**Low-profile lifting AGV for warehouse racks**

**Who needs it**
- System builders who sell automated warehouses. They add their own racks, docks and fleet software.
- It drives under a standing rack, lifts it, carries it and sets it down.

**Racks and site**
- Rack underside 330 mm above the floor. Corner legs stand 820 mm clear across and 1,300 mm clear along.
- Rack feet at least 25 mm off the floor when carried.
- The rack keeps its heading while the vehicle turns beneath it, inside a 1,300 mm circle.
- Position codes on the floor, and one in the middle of each rack's underside.
- Dock contacts 100 mm above the floor.
- Indoor concrete, out of flat by up to 10 mm over the vehicle's length, friction 0.4.

**Performance**
- Payload 600 kg, its centre up to 400 mm above the rack's underside and 100 mm to one side.
- 1.4 m/s; slows at 1 m/s² without sliding.
- 48 V; 8 hours on a charge at an average 170 W.
- One million lifts.
- At most 230 kg empty, for the service crews' 250 kg hoists.

**Safety**
- ISO 3691-4, including detection of people in the path.
- No finger can reach moving parts from above.
- A stopped vehicle can be pushed by hand.

**Business**
- 200 a year.
- Cost aim €11,000 each, with at most €30,000 of tooling in all.
- We are a steel fabrication and machining shop. We stock structural plate in 5, 10 and 15 mm only, and have no moulding presses.

## Design

**What the wheels must carry**

I budgeted 180 kg for the empty vehicle, but the pieces add up to about 210 kg, so I calculate with that. With 600 kg aboard, 810 kg or 7.9 kN stands on the floor. Slowing at 1 m/s² takes 810 N, or 405 N at each of two driven wheels. On a 180 mm wheel that is 36 N m, against 44 N m rated. The wheels turn at 900°/s, which gives 1.41 m/s.

**Grip that grows with the load**

Two driven wheels at mid-length let the vehicle turn on the spot. Casters at the corners keep it upright. If all six wheels were fixed to a rigid frame, a 10 mm hollow could leave the driven wheels hanging.

Sprung wheels fail differently. To press as hard as the loaded vehicle needs, the springs would push with 3.9 kN. The empty vehicle weighs only 2.1 kN and would rise off its casters.

So each driven wheel shares a rocker with a rear caster, and the two front casters share a beam that pivots lengthwise. The chassis stands on three pivots, 370 mm before and 130 mm behind the load. The rockers take 370/500 of the weight, and each wheel takes 260/390 of its rocker's share, so the driven wheels carry 49%. The rockers swing ±3°, which lets a driven wheel stand 13 mm above or below the line of the casters.

With a high load 100 mm to one side, the lighter wheel keeps about 1.12 kN while braking, and 405/1,120 asks for friction of 0.36. The vehicle also turns under its rack, so the same offset can point partly forward. At worst that leaves about 1.02 kN and asks for 0.40.

**60 mm of lift in a 312 mm body**

The lift frame's plate, the turntable and the top plate fill the height from 225 to 312 mm, and the floor plate's top is at 30 mm. A central jack would block the line of sight to the rack's code. Four screws at the corners would fit, but they need four nuts, four thrust bearings and a belt to keep them in step. All of that is bought, while most of a linkage is plate and shafting from our own shop.

I use two toggles with 100 mm links, pulled together by one crank of 23 mm throw. The links open from 41° to 74° and raise the top from 312 to 372 mm. The crank sits at a dead centre when down and close to the other when up, so the motor's brake has little to hold.

The moving weight is about 6.4 kN. With a load already on the lowered top, and the rod taken as level, it pulls with 2 × 6.4/tan 41.3° = 14.6 kN at the start, but there the crank has no lever arm. Torque peaks near 60° of crank, at 11.5 kN × 23 mm × 0.96 = 254 N m. I estimate 340 N m with friction, still to be measured, against 400 N m rated.

**Keeping the rod's pull out of the reducer**

The reducer's output bearing is rated at 5 kN, so the crank can't hang on its flange. It gets two bearings, 30 and 32 mm either side of the rod. The ball bearing takes 32/62 of the pull, 7.5 kN, against a static rating of 15.6 kN. A floating-plate coupling passes the torque. Only its friction, an estimated 3 kN at most, reaches the reducer's bearing.

The toggles also push the lift frame forward with 6.4/tan 41.3° = 7.3 kN. Two size 20 profile rails guide the frame, and dowels beside rails and blocks take this thrust. The frame plate is screwed and pinned to its cheeks, so no weld distorts the milled seats.

**A rack that keeps its heading**

A slewing bearing with outer teeth carries the top plate. A 600 kg rack of 1.4 by 0.9 m has an inertia of 139 kg m². Reaching 45°/s in one second takes 109 N m, against 145 N m rated.

The bearing's open middle gives the rack camera its view. The camera hangs under a tray that doesn't turn, so it needs no slip ring. A second camera looks through the floor plate.

A rolled skirt travels with the lift frame. At full height its lower edge is still at 258 mm, inside the cover's opening, whose rim lies at 262 mm. The gap round it is 6 mm.

The lowered top plate must not crush a finger on the covers, which takes a gap of 25 mm. On a 12 mm turntable ring it would come down to 18 mm above them, and 13 mm above their screws. So the ring is 24 mm thick, which leaves 30 and 25 mm. The skirt reaches up to 3 mm under the plate, and a 12 mm riser keeps the rack camera at its reading distance.

**Plate steel, and little money for tools**

At 200 a year with €30,000 for tooling, the chassis is laser-cut S355 plate, tabbed together and welded. Shaft bores and seats are machined afterwards. Girders are 10 mm, lugs and rockers 15 mm and the floor 5 mm, all from stock.

A 40 × 40 × 5 tube carries the rocker pivots. Each pivot bears 2.9 kN, 142 mm outside the girder: 2,900 × 142/6,100 mm³ = 68 MPa in bending. The pivot also stands 90 mm ahead of the tube, which adds about 22 MPa of shear from torsion. With the load 100 mm to one side the bending rises to 92 MPa.

Injection moulds for half-body covers would use up the tooling money, so these are vacuum-formed ABS. The lenses are printed. The bumper channel needs an extrusion die. The small wheel covers and the tyres still need moulds, which an outside moulder runs.

The top plate is 15 mm aluminium and weighs 22 kg. Steel of equal stiffness would weigh twice that and take the vehicle past 230 kg.

**Seeing people, and stopping**

The laser scanner rises through an open front deck. The body behind it steps back in a V, which leaves it a view of about 260°. The price is height: it scans at about 212 mm, above the 200 mm of a person lying flat.

Rubber contact edges run round both ends. Only the edge guards reversing, so the vehicle backs only onto its dock, at 0.08 m/s at most. A stop button or edge ramps the drives down, then removes torque and closes the brakes. A key switch releases the wheel brakes for pushing.

**Power and cables**

A 48 V, 30 Ah pack holds 1,440 Wh, or 8.5 hours at 170 W. It stands between the girders at the rear, with power and control electronics on trays either side. The vehicle's charging contacts are dead until the dock's pilot contact closes a relay.

Near the lift, cables run in saddles outside the girders, and cross them through two grommets or over the battery bay's front wall. Loops feed the rockers and the lift frame.

**Building it and reaching it again**

The chassis is welded, machined and coated first. The crank goes in with its housing, then the lift gearmotor. The lift is built on the bench, lowered between the girders and held by two shafts pushed in from the side. Running gear, turntable, electrics, covers and top plate follow.

For service, three screws free the rear cover. It lifts 10 mm and draws off aft under the plate, which opens battery and fuses. Holes in the girders take shackles for the hoist.

**Check against the brief**

- Payload 600 kg, high and 100 mm to one side: met by calculation; the crank needs about 340 of 400 N m, bending and torsion in the tube come to 106 MPa against a yield of 355 MPa, and the lighter wheel keeps 1.02 kN. A proof load is still to be tested.
- Rack underside 330 mm: met on level ground, the lowered top is at 312 mm. That leaves 18 mm under a standing rack, but a 10 mm hump takes 10 × 830/500 = 17 mm of it at the plate's end, so the loaded rack's sag must be checked. Feet 25 mm off the floor: met on level ground, 42 mm less about 2 mm of sag, but missed at a 10 mm hollow: with drive wheels and rear casters in it, the tilt sinks a foot 700 mm behind the middle by 10 × 1,070/500 = 21 mm. That leaves 40 − 21 = 19 mm. The stroke must grow by 10 mm, to leave 29 mm. That needs a skirt that reaches lower and longer links, whose room and torque have to be worked out.
- Between legs at 820 mm: met, 742 mm over the wheel covers.
- Turning circle 1,300 mm: met, 1,134 mm over the bumper. The rack keeps its heading: met, even speeding the rack up to 45°/s in one second, with its load 100 mm off centre, takes only 114 N m before friction, against 145 N m rated and 320 N m peak.
- Codes: to be tested. The rack camera is set for about 100 mm, the distance once the plate touches the rack.
- Dock contacts at 100 mm: met, their middle is at that height.
- Uneven floor, 10 mm: met, 13 mm.
- 1.4 m/s: met on new tyres, at 1.41 m/s. Wear of 0.9 mm uses that up, so how far the motors can run above their rated 3,000 rpm has to be worked out. Slowing at 1 m/s² without sliding: to be tested. With one torque at both wheels it would need friction of 0.36 with the load squarely to one side, but 0.40 at the worst heading, which leaves no reserve. A load 100 mm forward as well as 100 mm aside would need about 0.55 and would slide. So the drives hold both wheels to one speed, not one torque: at the worst heading that moves 600 × 87/638 = 82 N to the heavier wheel, and 323/1,020 asks for 0.32.
- 48 V and 8 hours: met only with a new pack run flat, at 8.5 hours. Ageing of 6% uses up the reserve. A 40 Ah pack must replace it: aged to 80%, 1,536/170 gives 9.0 hours. It adds about 5 kg, and its fit has to be worked out.
- One million lifts: to be tested. A centred payload changes the tube's nominal stress by 51 MPa each time, one 100 mm to one side by 75 MPa; the welds beside the girders are the place to watch, and their fatigue life must be calculated before release.
- Mass 230 kg: met at about 210 kg, or about 215 kg with the larger pack, though over my own budget.
- ISO 3691-4: missed for a person lying flat. Limiting its routes to trained staff wouldn't cure that, and the buyer hasn't agreed to it. The scanner and its deck must come down to scan well below 200 mm, except over the lift motor, whose top is only 15 mm under the deck; the view which that costs and the room over front beam and bulkhead have to be worked out. In reverse it should stop within 9.1 of the contact edge's 10 mm, which is to be measured. The standard's other clauses are still to be assessed.
- Fingers: met. Gears and links are closed off, with a 6 mm gap round the skirt and 3 mm above it. The lowered top plate leaves the 25 mm that a finger needs, even over the cover screws.
- Pushing by hand: the brakes release; the push it takes is to be tested.
- Cost €11,000 and tooling €30,000: not costed; prices for material, work, bought units, dies and moulds must be gathered and added up before release. Plate from stock, formed covers, printed lenses and a single lift motor serve them.

The lower scanner, the longer stroke and the larger battery are not in the model that follows yet, and they hold up its release, as do the welds' fatigue life and the costing.

design.py (build123d, millimetres) builds the pieces and their assembly, and ends with product, the parts list, where each made piece names the folder of its shop programs. Its other words: bodies: what moves as one, the first standing still; joins: how the copies of a body hold; joints: a tree, each at 0 in the pose drawn; stops: copies that meet at the end of a range; loops: pins that close a linkage; couples: gears, screws, belts and cables; rolls: how it runs on the floor; cables: drawn only; order: each copy with the way it comes from, and how far; show: about six seconds of the product at work; along: threaded on before the wire is fixed; carries: the load of its use; yearly: how many are made in a year; spec: the ratings, loads, sizes and flows of such a product; drives: what moves each axis; tools: tool points with their payload; tolerances: datums, sizes and fits that matter, by piece. Part 1 of 4:

FILE: design.py
"""Low-profile lifting AGV, 600 kg: two-wheel drive on rockers, crank-and-toggle lift, turntable. The front is at -x, the left side at -y."""

import functools
import math
import re

from build123d import *


# ---- body covers
HALF_L, HALF_W, NOSE_R, CORNER_R = 530, 354, 800, 125  # outline at the hem
HEM_Z, DECK_Z, TOP_Z = 58, 198, 262
DRAFT, WALL, SHOULDER_R, EDGE_R, COVE_R, SEAM = 2, 3, 16, 8, 6, 6
TIER_NOSE, TIER_MID, TIER_END, TIER_NOSE_R = (-406, 34), (-262, 216), (-108, 372), 20  # the V behind the scanner
ARCH_R = 113  # clear of the wheel cover, so that the body covers come off past it
SKIRT_R, SKIRT_EAR_R, SKIRT_T, SKIRT_ZS, HATCH_GAP = 210, 56, 2, (198, 289), 6  # the lift's skirt, and the opening under the plate in which it runs
TRIM_Z, TRIM_T, TRIM_TAPE, TRIM_IN, TRIM_FRONT = 228, 1.5, 0.15, 19, -119  # rub strip on the shoulder
BUTTON_Z, STOP_Y, LAMP_YS, STOP_HOLE, LAMP_HOLE = 123, -97, (-137, -177), 22.5, 19.5
REAR_BUTTON_YS, REAR_BUTTON_Z = (180, -180, -220, 220), 145  # main switch, stop, brake release, charging socket
LIGHT_Y, LIGHT_Z, LIGHT_W, LIGHT_H, LIGHT_R = 275, 81, 112, 16, 4  # the lens, seen from the front
LIGHT_TURN, LIGHT_SHIFT, LIGHT_FLANGE = 29, -6, 140
LED_L, LED_H, LED_SCREW_X, LED_BACK = 104, 20, 46, 24  # the board's plugs and leads stay outside the caster's sweep
CAP_R, CAP_FACE_R, CAP_DISC_R, CAP_RISE, CAP_WALL, CAP_CUT = 111, 99, 82, 15, 3, 67  # wheel cover
CAP_BOSS, CAP_BOSS_L, CAP_BRACKET = (96, -40), 12, (14, 27, 28, 2)  # bracket: width, height, foot, sheet
CAP_HEEL, CAP_HEEL_ANGLE, CAP_FOOT_HOLE = (8, 3.2, 5.5), 35, 20
CAP_COVE_R = 2.5  # inside, where the rim meets the face
SCANNER_X, SCANNER_L, SCANNER_W, SCANNER_Z, HOOD_D, HOOD_TOP = -460, 100, 102, 153, 85, 234
SCANNER_SHIFT, SCANNER_WINDOW, HOOD_DISC = -2, (SCANNER_L + 3, SCANNER_W + 3), (70, 0.5)  # the hood's top is sunk inside a rim

# ---- lift plate
PLATE_OUTLINE = (460, 320, 800, 120)  # half length, half width, end radius, corner radius
PLATE_Z, PLATE_T, PAD_T = 292, 15, 5  # the lowered plate stays 25 above the cover screws, for fingers
PLATE_BOLT_R, RIM_BORE, RIM_D = 140, 112, 124
EDGE_BREAK = 0.4  # on both faces of lift plate and floor; it also leads the tabs into the floor's slots
RECESS_X, RECESS = -360, (80, 84)

# ---- floor and bumper
FLOOR_Z, FLOOR_T, FLOOR_IN = 25, 5, 4.5
FLOOR_TOP = FLOOR_Z + FLOOR_T
FLOOR_THREADS, THREAD_BREAK = (4, 5, 6), 0.2  # tapped from below, where their mouths are countersunk
BUMPER_END, CHANNEL_END, CHANNEL_SCREW_IN = 108, 112, 14
EDGE_BEADS, EDGE_GROOVE = (7, 11), (4, 42)  # how far the lower and the upper bead stand out; the groove between them, out and up
EDGE_LEAD_X, EDGE_LEAD_Z, EDGE_LEAD_HOLE = 160, 47, 5  # the contact edge's lead
AXLE_Z, TYRE_D, TYRE_W, TRACK = 90, 180, 50, 638
LEAN = math.tan(math.radians(DRAFT))

# ---- chassis
THIN, MID, THICK, SHEET = 5, 10, 15, 3  # plate and sheet in stock
TAB, TAB_PLAY = (40, 4), 0.4
GIRDER_Y, GIRDER_FRONT, GIRDER_REAR, GIRDER_TOP, BAY_TOP = 130, -322, 495, 220, 200
GIRDER_OUT = GIRDER_Y + MID
GIRDER_TABS, BULKHEAD_TABS, BAY_TABS, RIB_TAB, MOUNT_TAB = (-260, 150, 420), (-70, 70), (-60, 60), -75, -255
BULKHEAD_TOP, BAY_XS, BAY_WALL_TOP, RIB_X, RIB_TOP = 190, (268, 480), 150, -190, 74
NOTCH_Z, NOTCHES = SKIRT_ZS[0] - 5, ((-188, -149), (149, 175))  # where the skirt comes down
SLING_HOLES, SLING_D, SLING_EAR_R = ((-303, 201), (205, 213)), 14, 19  # for 0.5 t shackles
GROMMET_AT, GROMMET_D = (84, 58), 36
TUBE_X, TUBE, TUBE_WALL, LUG_Y, LUG_R, LUG_TAB, LUG_PASS = 220, 40, 5, 247, 34, 185, 42  # the lower shaft and its end cover pass through a lug
MOTOR_GATE = (104, 150)  # the travel motor's way through a girder: width, top

# ---- running gear
SHAFT_D, SHAFT_PLAY, BUSH_D, BUSH_FLANGE, END_PLAY = 30, 0.05, 34, (42, 2), 0.2
BUSH_L, BUSH_OVER, END_COVER = 16, 0.06, (40, 6.5)
HUB_D, HUB_L, STUB_FLANGE, STUB_BOLT_R = 46, 45, (64, 8), 24
STUB_L = HUB_L + 2 * BUSH_FLANGE[1] + 2 * END_PLAY
# The chassis stands on the beam's pivot and the two rocker pivots, 370 before and 130 behind the load, so that the drive wheels carry half of all
# weight: 2 kN each with 600 kg. With its centre 400 (800) above the raised plate, they need friction of 0.22 (0.24) to stop at 1 m/s2, 0.36 (0.43)
# if it stands 100 aside, and 0.35 (0.41) at 1.5 m/s2. The robot starts at 0.5 m/s2; at 2.6 (1.6) it would rock back onto the rear buffers.
# A drive wheel may stand 13 above or below the casters. It takes steps of 5 at 0.3 m/s or more.
ROCKER_X, ROCKER_Y, ROCKER_Z, ROCKER_BOSS_R, ROCKER_DEPTH, ROCKER_TAIL, ROCKER_SWING, BEAM_SWING = 130, 275, 120, 70, 68, 26, 3, 2.5
BUFFER, ROCKER_BUFFER_XS, BEAM_BUFFER_Y, BEAM_X, BEAM_Z, BEAM_TOP = (20, 15), (-95, 315), 110, -370, 90, 146
REAR_CASTER_X, CASTER_Y, CASTER_H, CASTER_WHEEL_D, CASTER_TRAIL, CASTER_WELL_R, CASTER_PAD = 390, 220, 110, 80, 24, 72, (98, 14)  # pad: width, cut corners
CASTER_PLATE, CASTER_BOLTS = (100, 85, 5), (80, 60)  # EN 12532 plate
TRAVEL_PILOT, TRAVEL_BOLT_R, TRAVEL_FLANGE, TRAVEL_NOSE = 96, 58, (132, 12), 55
TYRE_T, WHEEL_WEB, WHEEL_PILOT, WHEEL_BOLT_R = 8, 10, 40, 31.5
TYRE_STUD, TYRE_STUDS, TYRE_STUD_ROWS = (8, 2.5), 12, 26  # pockets in the core's rim, which the tyre fills: diameter and depth, how many in a row, the rows' spacing

# ---- lift
STROKE, LINK_L, LINK_R, LINK_TUBE, LINK_TUBE_AT = 60, 100, 24, (22, 3), 36
PIVOT_X, LOW_Z, HIGH_Z = 150, 66, 198
TIE_Y, UPPER_Y, LOWER_Y, CHEEK_Y = 54, 70.5, 89, 88  # inner faces
KNEE_HALF, SPACER = LOWER_Y + THICK + BUSH_FLANGE[1] + 0.5, (42, 22.5)
LINK_ANGLE = math.degrees(math.asin((HIGH_Z - LOW_Z) / 2 / LINK_L))
KNEE_REACH, KNEE_Z = LINK_L * math.cos(math.radians(LINK_ANGLE)), (LOW_Z + HIGH_Z) / 2
THROW, ROD_L, CRANK_Z = 23, 145, 140
CRANK_ANGLE = math.degrees(math.asin((KNEE_Z - CRANK_Z) / (THROW + ROD_L)))  # crank and rod lie in line: lower dead centre
CRANK_X = KNEE_REACH - PIVOT_X - (THROW + ROD_L) * math.cos(math.radians(CRANK_ANGLE))
EYE_BEARING, MAIN_BEARING = (20, 35, 16, 12), (50, 80, 16)  # GE20C, ISO 12240-1: bore, outside, inner and outer width; 6010, ISO 15: bore, outside, width
EYE_SEAT, JOURNAL_D, CRANK_GAP = EYE_BEARING[1] - 0.015, EYE_BEARING[0] - 0.02, EYE_BEARING[2] + 2 * END_PLAY  # the seat is M7, so that the lining keeps its play
MAIN_JOURNAL, MAIN_SEAT = MAIN_BEARING[0] + 0.015, MAIN_BEARING[1] - 0.02  # m5 and N7
# The rod pulls with 14.4 kN. The crank runs in two bearings of its own, 30 and 32 beside the rod: the 6010 takes 7.4 kN (static rating 15.6), the GE20C 7 (63).
CRANK_D, CRANK_Y, CRANK_WEB, CRANK_BRIDGE, MAIN_COLLAR, JOURNAL_COLLAR = 84, 22, 12, (21, 250), (58, 1), (24, 3)  # bridge: from the axis, and its angle from the pin
CRANK_PIN_L, PULL_THREAD, KEEPER_AT, KEEPER_SUNK = 36.5, 12, (15, 255), 1.5  # the pin is g6 in an H7 bore; its keeper: from the pin, and the angle
JOURNAL_Y, STAND_Y, HOUSING, HOUSING_BOLT_R, PILOT_PLAY = 32, 28, (104, 8, 70), 44, 0.03  # housing: flange, its thickness, pilot
MOUNT_Y, LIFT_PILOT, LIFT_BOLT_R, LIFT_BODY, LIFT_NOSE, BELL_SHOULDER = 35, 88, 53, 124, 25, (74, 2)
# An Oldham coupling, greased, passes the torque (340 N m with friction) and lets the crank float by 1. All that reaches the reducer's bearing (5 kN) is
# the coupling's friction, 3 kN at most.
COUPLING_T, COUPLING_PLAY, COUPLING_END, COUPLING_ROOM, COUPLING_R = 12, 0.06, 0.5, 3, 3.5  # floating plate: flank play, end play, room past tang and lugs, corners
TANG_W, TANG_D, DOG_T, DOG_LUG, DOG_GRIP, DOG_COUNTERBORE = 20, MAIN_BEARING[0] - 0.5, 14.5, (16, 29), 6.3, 14  # a lug: its width, and where it begins
DOG_PILOT, DOG_SPIGOT, DOG_BOLT_R, DOG_DOWEL, DIAMOND_PLAY = 40, 5, 31.5, (10, 24, 150), 0.02  # dowel: diameter, length, angle; its head is f7
COUPLING_Y, TANG_L = CRANK_Y + MAIN_BEARING[2] + BELL_SHOULDER[1] + 1, COUPLING_T - COUPLING_END
FLANGE_Y = COUPLING_Y + COUPLING_T + COUPLING_END + DOG_T
LIFT_MOTOR_Y = FLANGE_Y + LIFT_NOSE
TIE_EYE_R, TIE_W, TIE_EAR, TIE_PINCH, TIE_SLIT = 25, 16, (38, 22), 29, 2
RAIL_X, RAIL_L, RAIL_FOOT, RAIL_PITCH, BLOCK_Z, BLOCK_BOLTS = 88, 144, 79, 60, 180, (32, 36)  # profile rail, size 20
RAIL_W, RAIL_THREAD, BLOCK_SIZE, BLOCK_THREAD, TONGUE_W = 20, 10, (44, 50.5, 30), 6, 48
SEAT, SEAT_CUT, SEAT_R = (52, 116, 150), 1, 8  # a block's seat on the girder: from x, to x, foot; it is milled this deep after welding
SHIM_T, DOWEL_D, DOWEL_L, RAIL_PIN_L = GIRDER_Y + SEAT_CUT - CHEEK_Y - MID - BLOCK_SIZE[2], 8, 20, 14
CHEEK_BOLT_XS, CHEEK_PIN_XS, CHEEK_PIN = (-120, -60, 60, 120), (-100, 100), (5, 16)
FRAME_Z, FRAME_R, FRAME_HOLE, FRAME_DECK = 225, 172, 190, (360, 212)
FRAME_TOP, SLEW_SEAT, CHEEK_SEAT_W = FRAME_Z + MID, (144, 174), 12  # milled seats: the slewing ring's radii, and a cheek's groove
CHEEK_TOP, SLEW_Z = FRAME_Z + SEAT_CUT, FRAME_TOP - SEAT_CUT
BELL_Y, BELL_SEAT = MOUNT_Y - SEAT_CUT, LIFT_BODY + 3
REST_XS, REST_PAD, REST_BOLTS, REST_SUNK = (-80, 80), (36, 12, FRAME_Z - GIRDER_TOP), 18, 0.3  # the lowered frame lies on these, under the slewing ring
LIMIT_SENSORS = ((0, 186), (RAIL_X, 132))  # down, which the cheek leaves at 2 of lift; up

# ---- turntable
MODULE, RING_TEETH, PINION_TEETH, BACKLASH = 3, 132, 22, 0.15
PINION_ANGLE = 360 * 90 / RING_TEETH  # at the ring's 90th tooth
PINION_W, PINION_BORE, PINION_RISE, KEY, KEYWAY = 28, 20, 14, (6, 6, 20), (6.05, 12.8)  # DIN 6885: key, and the hub's keyway D10 with its reach from the axis
KEY_OVER = 0.04  # the shaft's key seat is P9
SLEW_BORE, SLEW_RACE, SLEW_H, SLEW_STEP, SLEW_INNER_R, SLEW_OUTER_R, SLEW_SLOT_L = 290, 342, 28, 6, 156, 184, 10
TURN_PILOT, TURN_BOLT_R, TURN_FLANGE = 56, 43, (100, 8)
TABLE_R, TABLE_Z = 196, SLEW_Z + SLEW_STEP + SLEW_H
TABLE_T = PLATE_Z - TABLE_Z
SKIRT_ARMS, SKIRT_ARM_W = (28, 152, 332), 20
RIM_FLANGE, RIM_BOLT_R, HOME_R, CAMERA_TRAY_R, PANE = (150, 4), 68.5, 82, 112, (122, 3)
# Both cameras read at 100, where they see 120 x 80.
CAMERA_RISER = (46, 12)  # under the shelf camera: side, height
CAMERA_HAT, CAMERA_HAT_T, CAMERA_FOOT, CAMERA_EYE, CAMERA_TRAY_HOLE, FLOOR_VIEW = (72, 45, 70, 24), 2, (56, 56), 40, 70, (100, 70)  # hat: length, half width, height, foot

# ---- electrics and posts
TRAY_T, TRAY_Z, TRAY_XS, TRAY_OUT, TRAY_FLANGE, TRAY_BOLT_Z, TRAY_BOLT_XS, TRAY_CORNER = 4, 161, (165, 451), 290, 37, 186, (190, 300, 410), 45
BATTERY, CLAMP_X, CLAMP_W, CLAMP_FOAM = (204, 256, 166), 440, 40, 6
CHARGE_Z, CHARGE_BLOCK, CHARGE_WINDOW, CHARGE_BOLT_Y = 100, (100, 40, 37), (104, 44), 40
BRIDGE_L, BRIDGE_Y, BRIDGE_FOOT = 74, 65, 30
IO_BOARD, IO_AT, STANDOFF_H, BOARD_T = (110, 90), (380, -212), 10, 1.6
IO_PLUGS = {"supply": (-36, 36), "controller": (-20, 36), "battery": (-3, 36), "switch": (11, 36), "safety": (28, 36), "lift down": (-36, -36), "lift up": (-22, -36), "home": (-8, -36),
            "reset": (8, -36), "start": (22, -36), "front lights": (47, -20), "rear lights": (47, 0), "speaker": (47, 20)}
DRIVE_SIZE, DRIVE_PORTS = (94, 72, 30), {"motor": (-38, -15), "encoder": (-38, 20), "supply": (38, -15), "bus": (38, 20)}
SAFETY_SIZE, SADDLE, SADDLE_WALL = (104, 84, 45), (32, 26, 8), 3  # saddle: clear width, height, length
SADDLE_OFF, CROSSING_X = SADDLE[0] / 2 + SADDLE_WALL + 6, 277
# a saddle's screw on a girder's outer face: x, z, whether its loop lies above (1) or below (-1), and the sides that have it
GIRDER_SADDLES = [(-313, 137, 1, (-1,)), (-165, 187, -1, (-1,)), (-62, 187, -1, (-1, 1)), (35, 187, -1, (-1, 1)), (130, 187, -1, (-1, 1)), (272, 110, 1, (-1,))]
POST_D, POST_SPIGOT, COVER_HOLE, COVER_WASHER = 16, 10, 12, (5.3, 20, 1.5)
LONG_POSTS = [(-130, -290), (-130, 290), (-306, -70), (88, -260), (88, 260)]
COVER_SCREWS = [*LONG_POSTS, (CLAMP_X, 0)]
# each copy's x, y and turn, and the spacing of its screws
FLOOR_UNITS = {"Servo drive": ([(136, -190, 180), (136, 190, 180), (-115, 190, 0), (-225, -194, 0)], (106, 0)), "Safety controller": ([(-225, -284, 0)], (116, 0)), "Network switch": ([(85, 0, 0)], (0, 106)),
               "Speaker": ([(SCANNER_X, 0, 0)], (56, 56))}
POWER_UNITS = {"Converter": ([(203, 220, 0)], (56, 116)), "Branch fuse block": ([(261, 220, 0)], (0, 96)), "Precharge resistor": ([(322, 279, 0)], (62, 0)), "Precharge relay": ([(312, 254, 0)], (38, 0)),
               "Contactor": ([(312, 196, 0)], (0, 68)), "Fuse": ([(359, 199, 0)], (0, 76)), "Control fuse": ([(385, 256, 90)], (0, 46)), "Charge fuse": ([(392, 199, 0)], (0, 76)), "Charge relay": ([(429, 190, 0)], (0, 58))}
CONTROL_UNITS = {"Controller": ([(243, -220, 0)], (136, 70))}
TRAY_VENTS = [(*POWER_UNITS["Converter"][0][0][:2], (36, 84)), (*CONTROL_UNITS["Controller"][0][0][:2], (100, 56)), (*IO_AT, (70, 56))]  # air reaches these from below


# ================================================================ helpers
SIDES = (-1, 1)
UP, DOWN, ON_BASE, HANGING = (0, 0, 1), (0, 0, -1), (Align.CENTER, Align.CENTER, Align.MIN), (Align.CENTER, Align.CENTER, Align.MAX)
CLEAR = {3: 3.4, 4: 4.5, 5: 5.5, 6: 6.6, 8: 9, 10: 11}  # ISO 273, medium
PITCH = {3: 0.5, 4: 0.7, 5: 0.8, 6: 1, 8: 1.25, 10: 1.5, 12: 1.75}


def polar(r, angle, centre=(0, 0)):
    return centre[0] + r * math.cos(math.radians(angle)), centre[1] + r * math.sin(math.radians(angle))


def ring(r, count, start=0, centre=(0, 0)):
    return [polar(r, start + 360 * k / count, centre) for k in range(count)]


def grid(dx, dy, centre=(0, 0)):
    return [(centre[0] + i * dx / 2, centre[1] + j * dy / 2) for i in (SIDES if dx else (0,)) for j in (SIDES if dy else (0,))]


def facing(point, way):
    """A place whose z points that way; its x lies along the product's x where it can, else level."""
    z = Vector(way).normalized()
    return Plane(point, x_dir=(1, 0, 0) if abs(z.X) < 1e-9 else Vector(UP).cross(z), z_dir=z).location


def blind_thread(d, length, drilled):
    """A tapped hole and its deeper core hole, at the current places."""
    Hole(d / 2, length)
    Hole((d - PITCH[d]) / 2, drilled)


def sunk(d):
    """A hole for an ISO 10642 head, at the current places."""
    CounterSinkHole(CLEAR[d] / 2, 1.12 * d, counter_sink_angle=90)


def lead_in(d, places, top):
    """Chamfers the mouths of a plate's bores."""
    with Locations(*((x, y, top) for x, y in places)):
        Cone(d / 2, d / 2 + 0.5, 0.5, align=HANGING, mode=Mode.SUBTRACT)


def handled_wires(face):
    """A plate's outline, and its openings but for the screw holes."""
    return [face.outer_wire(), *(w for w in face.inner_wires() if max(w.bounding_box().size) > CLEAR[8])]


def handled_edges(plate):
    """Their edges, on both faces."""
    return [e for face in plate.faces().filter_by(Plane.XY) for w in handled_wires(face) for e in w.edges()]


def upright(y):
    """For a plate drawn in (x, z): its far face lies at y."""
    return Plane.XZ.offset(-y).location


def pair(y, t):
    """A left and a right plate of thickness t, their inner faces y from the middle."""
    return [upright(-y), upright(y + t)]


def across(x):
    """For a plate drawn in (y, z): its front face lies at x."""
    return Plane.YZ.offset(x).location


def sideways(x, y, z):
    """A place whose z points out to the nearer side."""
    return facing((x, y, z), (0, math.copysign(1, y), 0))


def turned(*profile):
    """Revolves a half section (radius, z) into the part that is being built."""
    with BuildSketch(Plane.XZ, mode=Mode.PRIVATE) as s:
        Polygon(*profile, align=None)
    revolve(s.sketch, Axis.Z)


def bolts(units, name=None):
    """Where the screws of some bought units stand."""
    return [p for key, (centres, spacing) in units.items() if name in (None, key) for x, y, turn in centres for p in grid(*spacing[::-1 if turn % 180 else 1], (x, y))]


def gear(teeth):
    """Involute spur teeth, 20 degrees; a tooth points along x."""
    pitch = MODULE * teeth / 2
    base, tip, root = pitch * math.cos(math.radians(20)), pitch + MODULE, pitch - 1.25 * MODULE
    start = max(base, root)

    def half(r):
        a, b = math.acos(base / r), math.radians(20)
        return math.degrees((math.pi * MODULE / 2 - BACKLASH) / (2 * pitch) + math.tan(b) - b - math.tan(a) + a)

    edges = []
    for k in range(teeth):
        a = 360 * k / teeth
        for way in SIDES:
            edges.append(Edge.make_three_point_arc(*(polar(r, a + way * half(r)) for r in (start, (start + tip) / 2, tip))))
            if root < start:
                edges.append(Edge.make_line(polar(root, a + way * half(start)), polar(start, a + way * half(start))))
        edges.append(Edge.make_three_point_arc(polar(tip, a - half(tip)), polar(tip, a), polar(tip, a + half(tip))))
        edges.append(Edge.make_three_point_arc(polar(root, a + half(start)), polar(root, a + 180 / teeth), polar(root, a + 360 / teeth - half(start))))
    return Face(Wire(edges))


PINION_AT = polar(MODULE * (RING_TEETH + PINION_TEETH) / 2, PINION_ANGLE)
SKIRT_SPREAD = math.degrees(math.acos((SKIRT_R - SKIRT_EAR_R) / math.hypot(*PINION_AT)))  # from the pinion to where the skirt's straights touch its arcs
PLATE_BOLTS, RIM_BOLTS, CAMERA_TRAY_BOLTS, CAMERA_BOLTS = ring(PLATE_BOLT_R, 6), ring(RIM_BOLT_R, 3, 60), ring(CAMERA_TRAY_R - 8, 4, 45), grid(36, 36)
SLEW_INNER_BOLTS, SLEW_OUTER_BOLTS, SLEW_DOWELS = ring(SLEW_INNER_R, 8, 22.5), ring(SLEW_OUTER_R, 8, 22.5), ring(SLEW_INNER_R, 2)
STUB_BOLTS, TRAVEL_BOLTS, WHEEL_BOLTS = ring(STUB_BOLT_R, 4, 45), ring(TRAVEL_BOLT_R, 8, 22.5), ring(WHEEL_BOLT_R, 6)
LIFT_BOLTS, DOG_BOLTS, TURN_BOLTS = ring(LIFT_BOLT_R, 4, 45), ring(DOG_BOLT_R, 6), ring(TURN_BOLT_R, 4, 22.5)
GREASE_HOLE, GREASE_HOLES = CLEAR[6], ring(DOG_BOLT_R, 2, 45)  # in the coupling plate; they also hold it on the mill
HOUSING_BOLTS, DOG_DOWEL_AT, KEEPER_BOLT = ring(HOUSING_BOLT_R, 4), polar(DOG_BOLT_R, DOG_DOWEL[2]), polar(*KEEPER_AT, (THROW, 0))
REST_BOLT_XS = [x + side * REST_BOLTS / 2 for x in REST_XS for side in SIDES]
CHEEK_BOLTS, CHEEK_PINS = ([(x, side * (CHEEK_Y + MID / 2)) for side in SIDES for x in xs] for xs in (CHEEK_BOLT_XS, CHEEK_PIN_XS))
CHEEK_SCREWS = [Pos(x, y, SLEW_Z if math.hypot(x, y) > SLEW_SEAT[0] else FRAME_TOP) for x, y in CHEEK_BOLTS]
SKIRT_BOLTS = [facing((*polar(r, a, centre), FRAME_Z + MID / 2), (*polar(1, a), 0)) for r, a, centre in (*((SKIRT_R, a, (0, 0)) for a in SKIRT_ARMS), (SKIRT_EAR_R, PINION_ANGLE, PINION_AT))]
HAT_BOLTS, CASTER_AXES = grid(40, 2 * (CAMERA_HAT[1] + CAMERA_HAT[3] - 8)), [(x, side * CASTER_Y) for x in (BEAM_X, REAR_CASTER_X) for side in SIDES]
SCANNER_BOLTS, BRIDGE_BOLTS = grid(50, 70), grid(50, 2 * (BRIDGE_Y + BRIDGE_FOOT - 10))
RAIL_BOLT_ZS = [RAIL_FOOT + RAIL_L / 2 + k * RAIL_PITCH for k in (-1, 0, 1)]
# The toggles push the frame forward with up to 7.3 kN; dowels are the shoulders that pass this to the rails and on from the blocks.
RAIL_PINS, BLOCK_PINS = grid(0, RAIL_PITCH, (RAIL_X + (RAIL_W + DOWEL_D) / 2, RAIL_FOOT + RAIL_L / 2)), grid(0, 20, (RAIL_X - (BLOCK_SIZE[0] + DOWEL_D) / 2, BLOCK_Z))
CLAMP_BOLTS, IO_BOLTS = grid(20, 2 * GIRDER_Y + MID, (CLAMP_X, 0)), grid(IO_BOARD[0] - 10, IO_BOARD[1] - 10)
BUFFERS = [*((x, side * (ROCKER_Y + THICK / 2)) for side in SIDES for x in ROCKER_BUFFER_XS), *((BEAM_X, side * BEAM_BUFFER_Y) for side in SIDES)]
HALF_TURNS = [Rot(0, 0, 0), Rot(0, 0, 180)]


# ================================================================ skin
def corner(half_l=HALF_L, half_w=HALF_W, nose_r=NOSE_R, corner_r=CORNER_R):
    """The centre of a corner's arc, and the angle at which the end's arc runs into it."""
    turn = math.asin((half_w - corner_r) / (nose_r - corner_r))
    return half_l - nose_r + (nose_r - corner_r) * math.cos(turn), half_w - corner_r, turn


def plan(inset=0.0, half_l=HALF_L, half_w=HALF_W, nose_r=NOSE_R, corner_r=CORNER_R):
    """Straight sides, bowed ends and round corners, seen from above."""
    cx, cy, turn = corner(half_l, half_w, nose_r, corner_r)
    r = corner_r - inset
    bx, by = cx + r * math.cos(turn), cy + r * math.sin(turn)
    with BuildSketch(mode=Mode.PRIVATE) as s:
        with BuildLine():
            ThreePointArc((bx, -by), (half_l - inset, 0), (bx, by))
            RadiusArc((bx, by), (cx, cy + r), -r)
            RadiusArc((cx, -cy - r), (bx, -by), -r)
            mirror(about=Plane.YZ)
            Line((cx, cy + r), (-cx, cy + r))
            Line((cx, -cy - r), (-cx, -cy - r))
        make_face()
    return s.sketch


@functools.cache
def hull(inset, foot=HEM_Z):
    """The body without its front step, so far under the outer skin, from the height foot up."""
    with BuildPart(mode=Mode.PRIVATE) as p:
        extrude(Pos(0, 0, foot) * plan(inset + (foot - HEM_Z) * LEAN), amount=TOP_Z - inset - foot, dir=(0, 0, 1), taper=DRAFT)
        fillet(p.edges().group_by(Axis.Z)[-1], SHOULDER_R - inset)
    return p.part


@functools.cache
def stepped_hull(inset, foot=HEM_Z):
    """The body with the scanner's deck cut out of it."""
    far = HALF_L + 70
    with BuildSketch(mode=Mode.PRIVATE) as deck:
        with BuildLine():
            ThreePointArc(TIER_NOSE, TIER_MID, TIER_END)
            Polyline(TIER_END, (TIER_END[0], far), (-far, far))
            mirror(about=Plane.XZ)
            Line(TIER_NOSE, (TIER_NOSE[0], -TIER_NOSE[1]))
            Line((-far, far), (-far, -far))
        make_face()
        fillet(deck.vertices().filter_by(lambda v: abs(v.X - TIER_NOSE[0]) < 0.01), TIER_NOSE_R)
        if inset:
            offset(amount=inset, kind=Kind.INTERSECTION)

    def on_tier(s):
        return s.bounding_box().min.X > -HALF_L and abs(s.center().Y) < TIER_END[1]

    with BuildPart(mode=Mode.PRIVATE) as step:
        extrude(Pos(0, 0, DECK_Z - inset) * deck.sketch, amount=100, dir=(0, 0, 1))
        draft(step.faces().filter_by(on_tier), Plane.XY.offset(DECK_Z), -DRAFT)
        fillet(step.edges().group_by(Axis.Z)[0].filter_by(on_tier), COVE_R + inset)
    cut, skin = step.part.shell(), hull(inset, foot).shell()
    with BuildPart(mode=Mode.PRIVATE) as p:
        add(hull(inset, foot))
        add(step.part, mode=Mode.SUBTRACT)
        fillet(p.edges().filter_by(lambda e: cut.distance_to(e @ 0.5) < 0.01 and skin.distance_to(e @ 0.5) < 0.01), EDGE_R - inset)
    return p.part


def on_end(end, y, z):
    """A place on the outer skin of the front (-1) or rear (1) face; its z points out of the body."""
    r = NOSE_R - (z - HEM_Z) * LEAN
    x = math.sqrt(r * r - y * y)
    return facing((end * (HALF_L - NOSE_R + x), y, z), (end * x / r, y / r, LEAN))


def light_plane(end, side):
    """The plane that touches a corner's arc where its light faces; x runs level and y up."""
    cx, cy, _ = corner()
    nx, ny = polar(1, LIGHT_TURN)
    r = CORNER_R - (LIGHT_Z - HEM_Z) * LEAN
    origin = (end * (cx + r * nx - LIGHT_SHIFT * ny), side * (cy + r * ny + LIGHT_SHIFT * nx), LIGHT_Z)
    return Plane(origin, x_dir=(-side * ny, end * nx, 0), z_dir=(end * nx, side * ny, 0))


def round_turntable(by):
    """An outline round the slewing ring and its pinion, so far outside the skirt's inner face."""
    big = [polar(SKIRT_R + by, PINION_ANGLE + a) for a in (SKIRT_SPREAD, 180, -SKIRT_SPREAD)]
    small = [polar(SKIRT_EAR_R + by, PINION_ANGLE + a, PINION_AT) for a in (-SKIRT_SPREAD, 0, SKIRT_SPREAD)]
    with BuildSketch(mode=Mode.PRIVATE) as s:
        with BuildLine():
            ThreePointArc(*big)
            Line(big[2], small[0])
            ThreePointArc(*small)
            Line(small[2], big[0])
        make_face()
    return s.sketch


def arch():
    """The opening for a wheel cover, as (x, z)."""
    with BuildSketch(mode=Mode.PRIVATE) as s:
        with Locations((0, AXLE_Z)):
            Circle(ARCH_R)
            Rectangle(2 * ARCH_R, AXLE_Z, align=(Align.CENTER, Align.MAX))
    return s.sketch


def panel_holes(end):
    """Place and diameter of each button in a cover."""
    if end < 0:
        return [(on_end(-1, STOP_Y, BUTTON_Z), STOP_HOLE), *((on_end(-1, y, BUTTON_Z), LAMP_HOLE) for y in LAMP_YS)]
    return [(on_end(1, y, REAR_BUTTON_Z), STOP_HOLE) for y in REAR_BUTTON_YS]


def cover(end):
    """A vacuum-formed half of the body, trimmed and pierced."""
    body = stepped_hull if end < 0 else hull
    with BuildPart(mode=Mode.PRIVATE) as p:
        add(body(0))
        add(body(WALL, HEM_Z - 10), mode=Mode.SUBTRACT)
        extrude(Plane.XZ * arch(), amount=HALF_W + 10, both=True, mode=Mode.SUBTRACT)
        split(bisect_by=Plane.YZ.offset(end * SEAM / 2), keep=Keep.TOP if end > 0 else Keep.BOTTOM)
        extrude(Pos(0, 0, TOP_Z - 10) * round_turntable(SKIRT_T + HATCH_GAP), amount=20, dir=(0, 0, 1), mode=Mode.SUBTRACT)
        with BuildSketch(Plane.YZ):
            with Locations(*((side * LIGHT_Y, LIGHT_Z) for side in SIDES)):
                RectangleRounded(LIGHT_W + 1, LIGHT_H + 1, LIGHT_R + 0.5)
        extrude(amount=end * HALF_L, mode=Mode.SUBTRACT)
        for place, d in panel_holes(end):
            with Locations(place):
                Cylinder(d / 2, 20, mode=Mode.SUBTRACT)
        with Locations(*((x, y, TOP_Z) for x, y in COVER_SCREWS if x * end > 0)):
            Cylinder(COVER_HOLE / 2, 20, mode=Mode.SUBTRACT)
        with BuildSketch(Plane.XY.offset(DECK_Z) if end < 0 else Plane.YZ.offset(HALF_L)):
            with Locations((SCANNER_X + SCANNER_SHIFT, 0) if end < 0 else (0, CHARGE_Z)):
                RectangleRounded(*(SCANNER_WINDOW if end < 0 else CHARGE_WINDOW), 7)
        extrude(amount=12, both=True, mode=Mode.SUBTRACT)
    return p.part


def make_front_cover():
    return cover(-1)


def make_rear_cover():
    return cover(1)


def trim(x0, x1):
    """The rub strip that is taped over the shoulder, between two stations."""
    with BuildPart(mode=Mode.PRIVATE) as p:
        add(hull(-TRIM_TAPE - TRIM_T, TRIM_Z))
        add(hull(-TRIM_TAPE, TRIM_Z - 10), mode=Mode.SUBTRACT)
        extrude(Pos(0, 0, TRIM_Z) * plan(TRIM_IN), amount=50, dir=(0, 0, 1), mode=Mode.SUBTRACT)
        with Locations(((x0 + x1) / 2, 0, TOP_Z)):
            Box(x1 - x0, 3 * HALF_W, 100, mode=Mode.INTERSECT)
    return p.part


def make_rear_trim():
    return trim(SEAM / 2, HALF_L)


def make_side_trim():
    half = (-SEAM / 2 - TRIM_FRONT) / 2
    with BuildPart() as p:
        add(trim(-half, half))
        split(bisect_by=Plane.XZ, keep=Keep.TOP)
    return p.part


def wheel_cover_place():
    """On the left wall, with which it leans."""
    return facing((0, -HALF_W + (AXLE_Z - HEM_Z) * LEAN - 0.5, AXLE_Z), (0, -1, LEAN))


CAP_CUT_PLANE = Plane((0, -CAP_CUT, 0), z_dir=(0, 1, 0.06))


def cap_room():
    """The hollow of the dish."""
    depth = CAP_RISE - CAP_WALL - 0.5
    with BuildPart(mode=Mode.PRIVATE) as p:
        with BuildSketch(Plane.XZ) as s:
            Polygon((0, 0), (CAP_R - 4, 0), (CAP_FACE_R - 2, depth), (0, depth), align=None)
            fillet(s.vertices().group_by(Axis.Y)[-1].sort_by(Axis.X)[-1], CAP_COVE_R)
        revolve(axis=Axis.Z)
    return p.part


def cap_dish():
    """A dish with a conical rim and a raised middle."""
    with BuildPart(mode=Mode.PRIVATE) as p:
        with BuildSketch(Plane.XZ) as s:
            Polygon((0, 0), (CAP_R, 0), (CAP_R - 0.1, 1.5), (CAP_FACE_R, CAP_RISE), (CAP_DISC_R + 3, CAP_RISE), (CAP_DISC_R + 2, CAP_RISE - 1),
                    (CAP_DISC_R, CAP_RISE - 1), (CAP_DISC_R - 2, CAP_RISE + 0.5), (0, CAP_RISE + 0.5), align=None)
            fillet(s.vertices().filter_by(lambda v: abs(v.X - CAP_FACE_R) < 0.01), 5)
        revolve(axis=Axis.Z)
        add(cap_room(), mode=Mode.SUBTRACT)
    return p.part


def make_wheel_cover():
    """Moulded; z points out, y up."""
    feet = [(side * CAP_BOSS[0], CAP_BOSS[1], -CAP_BOSS_L) for side in SIDES]
    with BuildPart(mode=Mode.PRIVATE) as bosses:  # they end inside the rim's wall
        with Locations(*feet):
            Cone(3.2, 3.5, CAP_BOSS_L + CAP_RISE, align=ON_BASE)
        with Locations((0, 0, -CAP_BOSS_L)):
            Cone(CAP_R + 7, CAP_FACE_R - 1, CAP_BOSS_L + CAP_RISE - CAP_WALL, align=ON_BASE, mode=Mode.INTERSECT)
    with BuildPart() as p:
        add(cap_dish())
        split(bisect_by=CAP_CUT_PLANE, keep=Keep.TOP)
        add(bosses.part)
        with BuildSketch():  # heels pass a kick on to the floor plate's edge
            with Locations(*(Rot(0, 0, side * (90 - CAP_HEEL_ANGLE)) * Pos(0, 2 - CAP_R) for side in SIDES)):
                SlotOverall(*CAP_HEEL[:2])
        extrude(amount=CAP_HEEL[2], dir=DOWN, taper=2)
        with Locations(*feet):
            Cone(1.2, 1.03, CAP_BOSS_L + 5, align=ON_BASE, mode=Mode.SUBTRACT)
    return p.part


def cap_bracket_seat():
    """Where a boss of the left wheel cover ends: y and z."""
    at = (wheel_cover_place() * Pos(0, CAP_BOSS[1], -CAP_BOSS_L)).position
    return at.Y, at.Z


def make_wheel_cover_bracket():
    """An angle whose leg leans with the cover."""
    w, h, foot, t = CAP_BRACKET
    rise = cap_bracket_seat()[1] - FLOOR_TOP
    inner = t / math.cos(math.radians(DRAFT))
    with BuildPart() as p:
        with BuildSketch(Plane.YZ) as s:
            top = polar(h, 90 - DRAFT)
            Polygon((0, 0), (foot, 0), (foot, t), (inner + t * LEAN, t), polar(t, -DRAFT, top), top, align=None)
            fillet(s.vertices().sort_by_distance((inner, t, 0))[0], t)
            fillet(s.vertices().sort_by_distance((0, 0, 0))[0], 2 * t)
        extrude(amount=w / 2, both=True)
        fillet(p.edges().filter_by(lambda e: abs(e.length - t) < 0.01 and e.center().Z > h - 1), w / 2 - 1)  # clears the tyre in a dip
        with Locations((0, CAP_FOOT_HOLE, t)):
            Hole(CLEAR[4] / 2, t)
        with Locations(facing((0, rise * LEAN, rise), (0, -1, LEAN))):
            Hole(CLEAR[3] / 2, t + 1)
    return p.part


def light_lens(side):
    """A front corner's lens, drawn in place: it stands through the cover, is bonded behind it by its flange, and carries the LED board."""
    face = light_plane(-1, side)
    with BuildPart(mode=Mode.PRIVATE) as bar:
        with BuildSketch(Plane.YZ.offset(-HALF_L)):
            with Locations((side * LIGHT_Y, LIGHT_Z)):
                RectangleRounded(LIGHT_W, LIGHT_H, LIGHT_R)
        extrude(amount=HALF_L / 2)
        add(hull(-3), mode=Mode.INTERSECT)
        split(bisect_by=face.offset(2 - LED_BACK), keep=Keep.TOP)
    with BuildPart(mode=Mode.PRIVATE) as room:
        with BuildSketch(face.offset(-LED_BACK)):
            RectangleRounded(2 * LED_SCREW_X - 9, LIGHT_H - 3, 3)
        extrude(amount=2 * LED_BACK)
        add(hull(0.5), mode=Mode.INTERSECT)
    with BuildPart(mode=Mode.PRIVATE) as p:
        with BuildSketch(face.offset(-LED_BACK)):
            RectangleRounded(LIGHT_FLANGE, LIGHT_H + 6, 4)
        extrude(amount=2 * LED_BACK)
        add(hull(WALL + TRIM_TAPE), mode=Mode.INTERSECT)
        add(bar.part)
        add(room.part, mode=Mode.SUBTRACT)
        with Locations(*(face.location * facing((x, 0, -LED_BACK), DOWN) for x in (-LED_SCREW_X, LED_SCREW_X))):
            Hole(2.4 / 2, 11)
    return p.part


def make_left_lens():
    return light_lens(-1)


def make_right_lens():
    return light_lens(1)


def bumper_line(inset, x_end):
    """The rear run of the outline, so far inside the hem, from the left wheel to the right one."""
    cx, cy, turn = corner()
    r = CORNER_R - inset
    bx, by = cx + r * math.cos(turn), cy + r * math.sin(turn)
    with BuildLine(mode=Mode.PRIVATE) as line:
        Line((x_end, -cy - r), (cx, -cy - r))
        RadiusArc((cx, -cy - r), (bx, -by), -r)
        ThreePointArc((bx, -by), (HALF_L - inset, 0), (bx, by))
        RadiusArc((bx, by), (cx, cy + r), -r)
        Line((cx, cy + r), (x_end, cy + r))
    return line.wire()


def bumper_plane(x):
    """Across the left side at x: out from the hem, and up from the floor."""
    return Plane((x, -HALF_W, 0), x_dir=(0, -1, 0), z_dir=(-1, 0, 0))


CHANNEL_SECTION = [(-18, 30), (-4, 30), (-4, 39), (-6, 39), (-6, 35), (-10, 35), (-10, 53), (-6, 53), (-6, 49), (-4, 49), (-4, 57), (-4.6, 66), (-8, 66), (-8, 57), (-14, 57), (-14, 44), (-18, 42)]


def channel_screws():
    line = bumper_line(CHANNEL_SCREW_IN, CHANNEL_END)
    return [(round((line @ u).X, 1), round((line @ u).Y, 1)) for u in (0.02, 0.16, 0.4, 0.6, 0.84, 0.98)]


def make_bumper_channel():
    with BuildPart() as p:
        with BuildSketch(bumper_plane(CHANNEL_END)):
            Polygon(*CHANNEL_SECTION, align=None)
        sweep(path=bumper_line(0, CHANNEL_END))
        with Locations(*(facing((x, y, FLOOR_TOP), DOWN) for x, y in channel_screws())):
            blind_thread(4, 7, 10)
        with Locations(*(facing((EDGE_LEAD_X, side * (HALF_W - 14), EDGE_LEAD_Z), (0, -side, 0)) for side in SIDES)):
            Hole(EDGE_LEAD_HOLE / 2, 5)
    return p.part


def make_contact_edge():
    """Rubber profile with its switching strip and end plugs; its T foot lies in the channel."""
    with BuildPart() as p:
        with BuildSketch(bumper_plane(BUMPER_END)) as s:
            (lower, upper), groove = EDGE_BEADS, EDGE_GROOVE[1]
            Polygon((-4, FLOOR_Z + 1), (lower, FLOOR_Z + 4), (lower, groove - 2.5), EDGE_GROOVE, (upper, groove + 2), (upper, HEM_Z - 0.5), (-4, HEM_Z - 0.5), align=None)
            fillet(s.vertices().filter_by(lambda v: v.X > lower - 0.01), 6)
        sweep(path=bumper_line(0, BUMPER_END))
        with BuildSketch(bumper_plane(CHANNEL_END + 6)):
            Polygon((-4, 39.2), (-4, 48.8), (-6, 48.8), (-6, 50.5), (-9, 48), (-9, 40), (-6, 37.5), (-6, 39.2), align=None)
        sweep(path=bumper_line(0, CHANNEL_END + 6))
        with BuildSketch(bumper_plane(CHANNEL_END + 6)):  # the chamber that folds in
            with Locations((3.5, 50.5)):
                RectangleRounded(10, 9, 4)
        sweep(path=bumper_line(0, CHANNEL_END + 6), mode=Mode.SUBTRACT)
    return p.part


def make_lift_plate():
    with BuildPart() as p:
        extrude(plan(0, *PLATE_OUTLINE), amount=PLATE_T, dir=(0, 0, 1))
        Hole((RIM_D + 0.5) / 2)
        chamfer(handled_edges(p.part), EDGE_BREAK)
        with Locations(*((x, y, PLATE_T) for x, y in PLATE_BOLTS)):
            sunk(6)
    return p.part


def make_plate_pad():
    with BuildPart() as p:
        with BuildSketch():
            add(plan(0, *PLATE_OUTLINE))
            Circle((RIM_D + 0.5) / 2, mode=Mode.SUBTRACT)
            with Locations(*PLATE_BOLTS):
                Circle(7, mode=Mode.SUBTRACT)
            with Locations((RECESS_X, 0)):
                RectangleRounded(*RECESS, 3, mode=Mode.SUBTRACT)
        extrude(amount=PAD_T)
    return p.part


def make_rim():
    """The bright ring in the plate's middle; it centres the plate on the turntable."""
    r, out, foot, top = RIM_BORE / 2, RIM_D / 2, RIM_FLANGE[0] / 2 - 0.05, RIM_FLANGE[1] + PLATE_T + PAD_T
    with BuildPart() as p:
        turned((r, 0), (foot - 0.5, 0), (foot, 0.5), (foot, RIM_FLANGE[1] - 0.1), (out, RIM_FLANGE[1] - 0.1), (out, top - 0.5), (out - 0.5, top), (r + 2, top), (r, top - 2))
        with Locations(*((x, y, RIM_FLANGE[1] - 0.1) for x, y in RIM_BOLTS)):
            sunk(4)
    return p.part


def make_scanner():
    """Safety laser scanner: housing, hood and system plug; z = 0 is its foot."""
    base, top = DECK_Z + 1 - SCANNER_Z, HOOD_TOP - SCANNER_Z
    with BuildPart() as p:
        with BuildSketch():
            with Locations((SCANNER_SHIFT, 0)):
                RectangleRounded(SCANNER_L, SCANNER_W, 7)
        extrude(amount=base)
        with BuildSketch(Plane.XZ) as s:
            Polygon((0, base), (HOOD_D / 2 - 8, base), (HOOD_D / 2 - 1.5, top - 8), (HOOD_D / 2, top - 8), (HOOD_D / 2, top), (0, top), align=None)
            fillet(s.vertices().group_by(Axis.Y)[-1].sort_by(Axis.X)[-1], 2.5)
        revolve(axis=Axis.Z)
        with Locations((0, 0, top)):
            Hole(HOOD_DISC[0] / 2, HOOD_DISC[1])
        with BuildSketch(Plane.XZ):
            Polygon((24, base), (47, base), (47, base + 7), (36, base + 15), (24, base + 15), align=None)
        extrude(amount=SCANNER_W / 2 - 8, both=True)
        with Locations(*((x, y, base) for x in (-46, 8) for y in (-44, 44))):
            Cylinder(3, 1.6, align=ON_BASE)
        Cylinder(8, 14, align=HANGING)
        with Locations(*(facing((x, y, 0), DOWN) for x, y in SCANNER_BOLTS)):
            Hole(5 / 2, 12)
    return p.part


# ================================================================ chassis: one weldment
def tabs(places):
    """Tabs under a plate's lower edge, which stand in the floor's slots."""
    with Locations(*((u, FLOOR_TOP) for u in places)):
        Rectangle(TAB[0], TAB[1], align=(Align.CENTER, Align.MAX))


def openings(d, places):
    with Locations(*places):
        Circle(d / 2, mode=Mode.SUBTRACT)


def window(u0, u1, v0, v1, r=15):
    with Locations(((u0 + u1) / 2, (v0 + v1) / 2)):
        RectangleRounded(u1 - u0, v1 - v0, r, mode=Mode.SUBTRACT)


def cap_bracket_places():
    y, z = cap_bracket_seat()
    return [turn * Pos(side * CAP_BOSS[0], y - (z - FLOOR_TOP) * LEAN, FLOOR_TOP) for turn in HALF_TURNS for side in SIDES]


def make_floor():
    slots = [*((x, side * (GIRDER_Y + MID / 2), TAB[0], MID) for x in GIRDER_TABS for side in SIDES), *((LUG_TAB, side * (LUG_Y - THICK / 2), TAB[0], THICK) for side in SIDES),
             *((GIRDER_FRONT - MID / 2, y, MID, TAB[0]) for y in BULKHEAD_TABS), *((x + THIN / 2, y, THIN, TAB[0]) for x in BAY_XS for y in BAY_TABS),
             (RIB_X + MID / 2, RIB_TAB, MID, TAB[0]), (MOUNT_TAB, MOUNT_Y - THICK / 2, TAB[0], THICK), (MOUNT_TAB, -STAND_Y - MID / 2, TAB[0], MID)]
    with BuildPart() as p:
        with BuildSketch():
            add(plan(FLOOR_IN))
            for side in SIDES:  # bays for reducer and wheel
                with Locations((0, side * HALF_W)):
                    RectangleRounded(124, 2 * (HALF_W - ROCKER_Y + 36), 10, mode=Mode.SUBTRACT)
                    RectangleRounded(168, 2 * (HALF_W - ROCKER_Y - THICK - 1), 10, mode=Mode.SUBTRACT)
            for x, y, dx, dy in slots:
                with Locations((x, y)):
                    Rectangle(dx + TAB_PLAY, dy + TAB_PLAY, mode=Mode.SUBTRACT)
            openings(2 * CASTER_WELL_R, CASTER_AXES)
            RectangleRounded(*FLOOR_VIEW, 10, mode=Mode.SUBTRACT)  # the floor camera looks through
            openings(10, [(SCANNER_X, 0), *ring(17, 6, 0, (SCANNER_X, 0))])  # speaker
            openings(CLEAR[5], LONG_POSTS)
            openings(CLEAR[4], [(k * x, k * y) for k in SIDES for x, y in channel_screws()])
            openings(4, [tuple((place * Pos(0, CAP_FOOT_HOLE)).position)[:2] for place in cap_bracket_places()])
            openings(4, bolts(FLOOR_UNITS) + HAT_BOLTS)
            openings(5, [(SCANNER_X + x, y) for x, y in BRIDGE_BOLTS])
            openings(6, BUFFERS)
        extrude(amount=FLOOR_T)
        chamfer(handled_edges(p.part), EDGE_BREAK)
        chamfer(p.edges().group_by(Axis.Z)[0].filter_by(GeomType.CIRCLE).filter_by(lambda e: round(2 * e.radius, 2) in FLOOR_THREADS), THREAD_BREAK)
    return p.part

def make_girder():
    """Carries the lift's lower shafts, its rail blocks and the pads on which the lowered frame lies, and walls the battery's bay."""
    (a, b), (c, e), (ear, ear_z) = *NOTCHES, SLING_HOLES[1]
    with BuildPart() as p:
        with BuildSketch() as s:
            Polygon((GIRDER_FRONT, FLOOR_TOP), (GIRDER_REAR, FLOOR_TOP), (GIRDER_REAR, BAY_TOP), (ear + SLING_EAR_R, BAY_TOP), (ear + SLING_EAR_R, ear_z), (ear - SLING_EAR_R, ear_z), (e, NOTCH_Z), (c, NOTCH_Z),
                    (c - 20, GIRDER_TOP), (b + 20, GIRDER_TOP), (b, NOTCH_Z), (a, NOTCH_Z), (a - 15, GIRDER_TOP), (GIRDER_FRONT, GIRDER_TOP), align=None)
            fillet(s.vertices().sort_by_distance((GIRDER_FRONT, GIRDER_TOP, 0))[0], SLING_EAR_R)
            with Locations((ear, ear_z)):
                Circle(SLING_EAR_R)
            tabs(GIRDER_TABS)
            window(-MOTOR_GATE[0] / 2, MOTOR_GATE[0] / 2, 0, MOTOR_GATE[1])
            with Locations((TUBE_X, FLOOR_TOP)):
                RectangleRounded(TUBE + TAB_PLAY, 2 * TUBE + TAB_PLAY, 2 * TUBE_WALL, mode=Mode.SUBTRACT)  # follows the tube's corners, round which the weld runs
            window(-140, -85, 105, 175)
            window(-115, -72, 48, 88)
            window(185, 250, 95, 165)
            window(286, 472, 45, 172)
            openings(LIFT_BODY + 4, [(CRANK_X, CRANK_Z)])
            openings(SHAFT_D, [(side * PIVOT_X, LOW_Z) for side in SIDES])
            openings(CLEAR[5], grid(*BLOCK_BOLTS, (RAIL_X, BLOCK_Z)))
            openings(DOWEL_D, BLOCK_PINS)
            openings(5, [(x, TRAY_BOLT_Z) for x in TRAY_BOLT_XS])
            openings(12, LIMIT_SENSORS)  # M12 x 1
            openings(SLING_D, SLING_HOLES)
            openings(GROMMET_D, [GROMMET_AT])
            openings(4, [(x, z) for x, z, _, _ in GIRDER_SADDLES])
        extrude(amount=MID)
        with BuildSketch(Plane.XZ.offset(-SEAT[2])):  # seats on both faces: the block's shim lies in one, the screws' heads in the other
            with Locations(*grid(0, MID + 2 * (SEAT_R - SEAT_CUT), ((SEAT[0] + SEAT[1]) / 2, MID / 2))):
                SlotCenterToCenter(SEAT[1] - SEAT[0], 2 * SEAT_R)
        extrude(amount=GIRDER_TOP - SEAT[2], dir=(0, 1, 0), mode=Mode.SUBTRACT)
        with Locations(*(facing((x, BAY_TOP, MID / 2), (0, 1, 0)) for x in sorted({x for x, _ in CLAMP_BOLTS}))):
            blind_thread(5, 10, 13)
        with Locations(*(facing((x, z, MID / 2), (0, 1, 0)) for x, z in ((CROSSING_X, BAY_TOP), *((x, GIRDER_TOP) for x in REST_BOLT_XS)))):
            blind_thread(4, 7, 10)
        lead_in(SHAFT_D, [(side * PIVOT_X, LOW_Z) for side in SIDES], MID)
    return p.part


def stub_seat(centre):
    openings(SHAFT_D, [centre])
    openings(5, [(centre[0] + u, centre[1] + v) for u, v in STUB_BOLTS])


def make_bulkhead():
    with BuildPart() as p:
        with BuildSketch() as s:
            with Locations((0, FLOOR_TOP)):
                Rectangle(2 * GIRDER_OUT, BULKHEAD_TOP - FLOOR_TOP, align=(Align.CENTER, Align.MIN))
            tabs(BULKHEAD_TABS)
            stub_seat((0, BEAM_Z))
            window(-115, -52, 50, 165)
            window(52, 115, 50, 165)
        extrude(amount=MID)
        lead_in(SHAFT_D, [(0, BEAM_Z)], MID)
    return p.part


def make_bay_wall():
    with BuildPart() as p:
        with BuildSketch():
            with Locations((0, FLOOR_TOP)):
                Rectangle(2 * GIRDER_Y, BAY_WALL_TOP - FLOOR_TOP, align=(Align.CENTER, Align.MIN))
            tabs(BAY_TABS)
            window(-115, -55, 45, 135)
            window(55, 115, 45, 135)
            window(-40, 40, 45, 82)
            openings(5, [(side * CHARGE_BOLT_Y, CHARGE_Z) for side in SIDES])
        extrude(amount=THIN)
    return p.part


def make_rib():
    with BuildPart() as p:
        with BuildSketch():
            with Locations((0, FLOOR_TOP)):
                Rectangle(2 * GIRDER_Y, RIB_TOP - FLOOR_TOP, align=(Align.CENTER, Align.MIN))
            tabs([RIB_TAB])
        extrude(amount=MID)
    return p.part


def crank_wall(top):
    """A plate between bulkhead and rib, as (x, z); its rear corner is cut away for the skirt."""
    rear = RIB_X + MID
    with BuildSketch(mode=Mode.PRIVATE) as s:
        Polygon((GIRDER_FRONT, FLOOR_TOP), (RIB_X, FLOOR_TOP), (RIB_X, RIB_TOP), (rear, RIB_TOP), (rear, NOTCH_Z - 20), (rear - 15, NOTCH_Z), (rear - 35, NOTCH_Z), (rear - 45, top),
                (GIRDER_FRONT + 30, top), (GIRDER_FRONT, BULKHEAD_TOP), align=None)
        tabs([MOUNT_TAB])
    return s.sketch


def make_motor_mount():
    """Its seat is faced after welding, and bored in line with the bearing stand, through the girders' round openings."""
    with BuildPart() as p:
        with BuildSketch():
            add(crank_wall(CRANK_Z + LIFT_BODY / 2 + 4))
            window(GIRDER_FRONT + 20, RIB_X - 25, 46, CRANK_Z - LIFT_BODY / 2 - 6, 10)
            openings(LIFT_PILOT, [(CRANK_X, CRANK_Z)])
            openings(CLEAR[10], [(CRANK_X + u, CRANK_Z + v) for u, v in LIFT_BOLTS])
        extrude(amount=THICK)
        with Locations((CRANK_X, CRANK_Z)):
            Cylinder(BELL_SEAT / 2, SEAT_CUT, align=ON_BASE, mode=Mode.SUBTRACT)
        with Locations(facing((CRANK_X, CRANK_Z, SEAT_CUT), DOWN)):
            Cone(LIFT_PILOT / 2, LIFT_PILOT / 2 + 0.5, 0.5, align=HANGING, mode=Mode.SUBTRACT)
    return p.part


def make_bearing_stand():
    """Carries the crank's second bearing; the crank pin slides in and out through its bore."""
    with BuildPart() as p:
        with BuildSketch():
            add(crank_wall(CRANK_Z + HOUSING[0] / 2 + 6))
            window(GIRDER_FRONT + 20, RIB_X - 25, 46, 80)
            openings(HOUSING[2], [(CRANK_X, CRANK_Z)])
            openings(18, [(CRANK_X + u, CRANK_Z + v) for u, v in LIFT_BOLTS])  # the gearmotor's screws go in through these
            openings(8, [(CRANK_X + u, CRANK_Z + v) for u, v in HOUSING_BOLTS])
        extrude(amount=MID)
        lead_in(HOUSING[2], [(CRANK_X, CRANK_Z)], MID)
    return p.part


def make_cross_tube():
    with BuildPart() as p:
        with BuildSketch(Plane.XZ):
            RectangleRounded(TUBE, TUBE, 2 * TUBE_WALL)
            RectangleRounded(TUBE - 2 * TUBE_WALL, TUBE - 2 * TUBE_WALL, TUBE_WALL, mode=Mode.SUBTRACT)
        extrude(amount=LUG_Y - THICK, both=True)
    return p.part


def make_lug():
    """Stands on the floor plate and the cross tube's end, and reaches forward to carry a rocker's stub axle."""
    heel = TUBE_X + TUBE / 2 + 10
    with BuildPart() as p:
        with BuildSketch():
            Polygon((PIVOT_X - LUG_PASS / 2 - 12, FLOOR_TOP), (heel, FLOOR_TOP), (heel, FLOOR_TOP + TUBE + 10), *(polar(LUG_R, a, (ROCKER_X, ROCKER_Z)) for a in (55, 195)), align=None)
            with Locations((ROCKER_X, ROCKER_Z)):
                Circle(LUG_R)
            tabs([LUG_TAB])
            stub_seat((ROCKER_X, ROCKER_Z))
            openings(LUG_PASS, [(PIVOT_X, LOW_Z)])
            openings(12, [(TUBE_X, FLOOR_TOP + TUBE / 2)])  # vents the tube
        extrude(amount=THICK)
        lead_in(SHAFT_D, [(ROCKER_X, ROCKER_Z)], THICK)
    return p.part


# ================================================================ running gear
def buffer_face(pivot_z, arm, swing):
    """The height of an edge that meets its buffer, so far from the pivot, at the end of the swing."""
    a = math.radians(swing)
    return pivot_z - (pivot_z - FLOOR_TOP - BUFFER[1] - (arm + BUFFER[0] / 2) * math.tan(a)) * math.cos(a)


def make_rocker():
    nose_z, leg_z = (buffer_face(ROCKER_Z, abs(x - ROCKER_X), ROCKER_SWING) for x in ROCKER_BUFFER_XS)
    nose, leg, pad, tail = ROCKER_BUFFER_XS[0] - 14, ROCKER_BUFFER_XS[1], REAR_CASTER_X - CASTER_PLATE[0] / 2, REAR_CASTER_X + CASTER_PLATE[0] / 2 - CASTER_PAD[1]
    under, top, tail_top = ROCKER_Z - ROCKER_DEPTH / 2, ROCKER_Z + ROCKER_DEPTH / 2, CASTER_H + ROCKER_TAIL
    with BuildPart() as p:
        with BuildSketch() as s:
            Polygon((nose, nose_z), (0, nose_z), (60, under - 10), (ROCKER_X, under), (leg - 24, CASTER_H - 8), (leg - 14, leg_z), (leg + 14, leg_z), (pad, CASTER_H), (tail, CASTER_H), (tail, tail_top),
                    (ROCKER_X, top), (20, top - 10), (-45, 125), (nose, nose_z + 22), align=None)
            fillet([s.vertices().sort_by_distance((*q, 0))[0] for q in ((tail, tail_top), (nose, nose_z + 22), (leg - 24, CASTER_H - 8))], 10)
            with Locations((0, AXLE_Z)):
                Circle(ROCKER_BOSS_R)
            openings(HUB_D + 0.3, [(ROCKER_X, ROCKER_Z)])
            openings(TRAVEL_PILOT, [(0, AXLE_Z)])
            openings(8, [(u, AXLE_Z + v) for u, v in TRAVEL_BOLTS])
        extrude(amount=THICK)
        lead_in(TRAVEL_PILOT, [(0, AXLE_Z)], THICK)
    return p.part
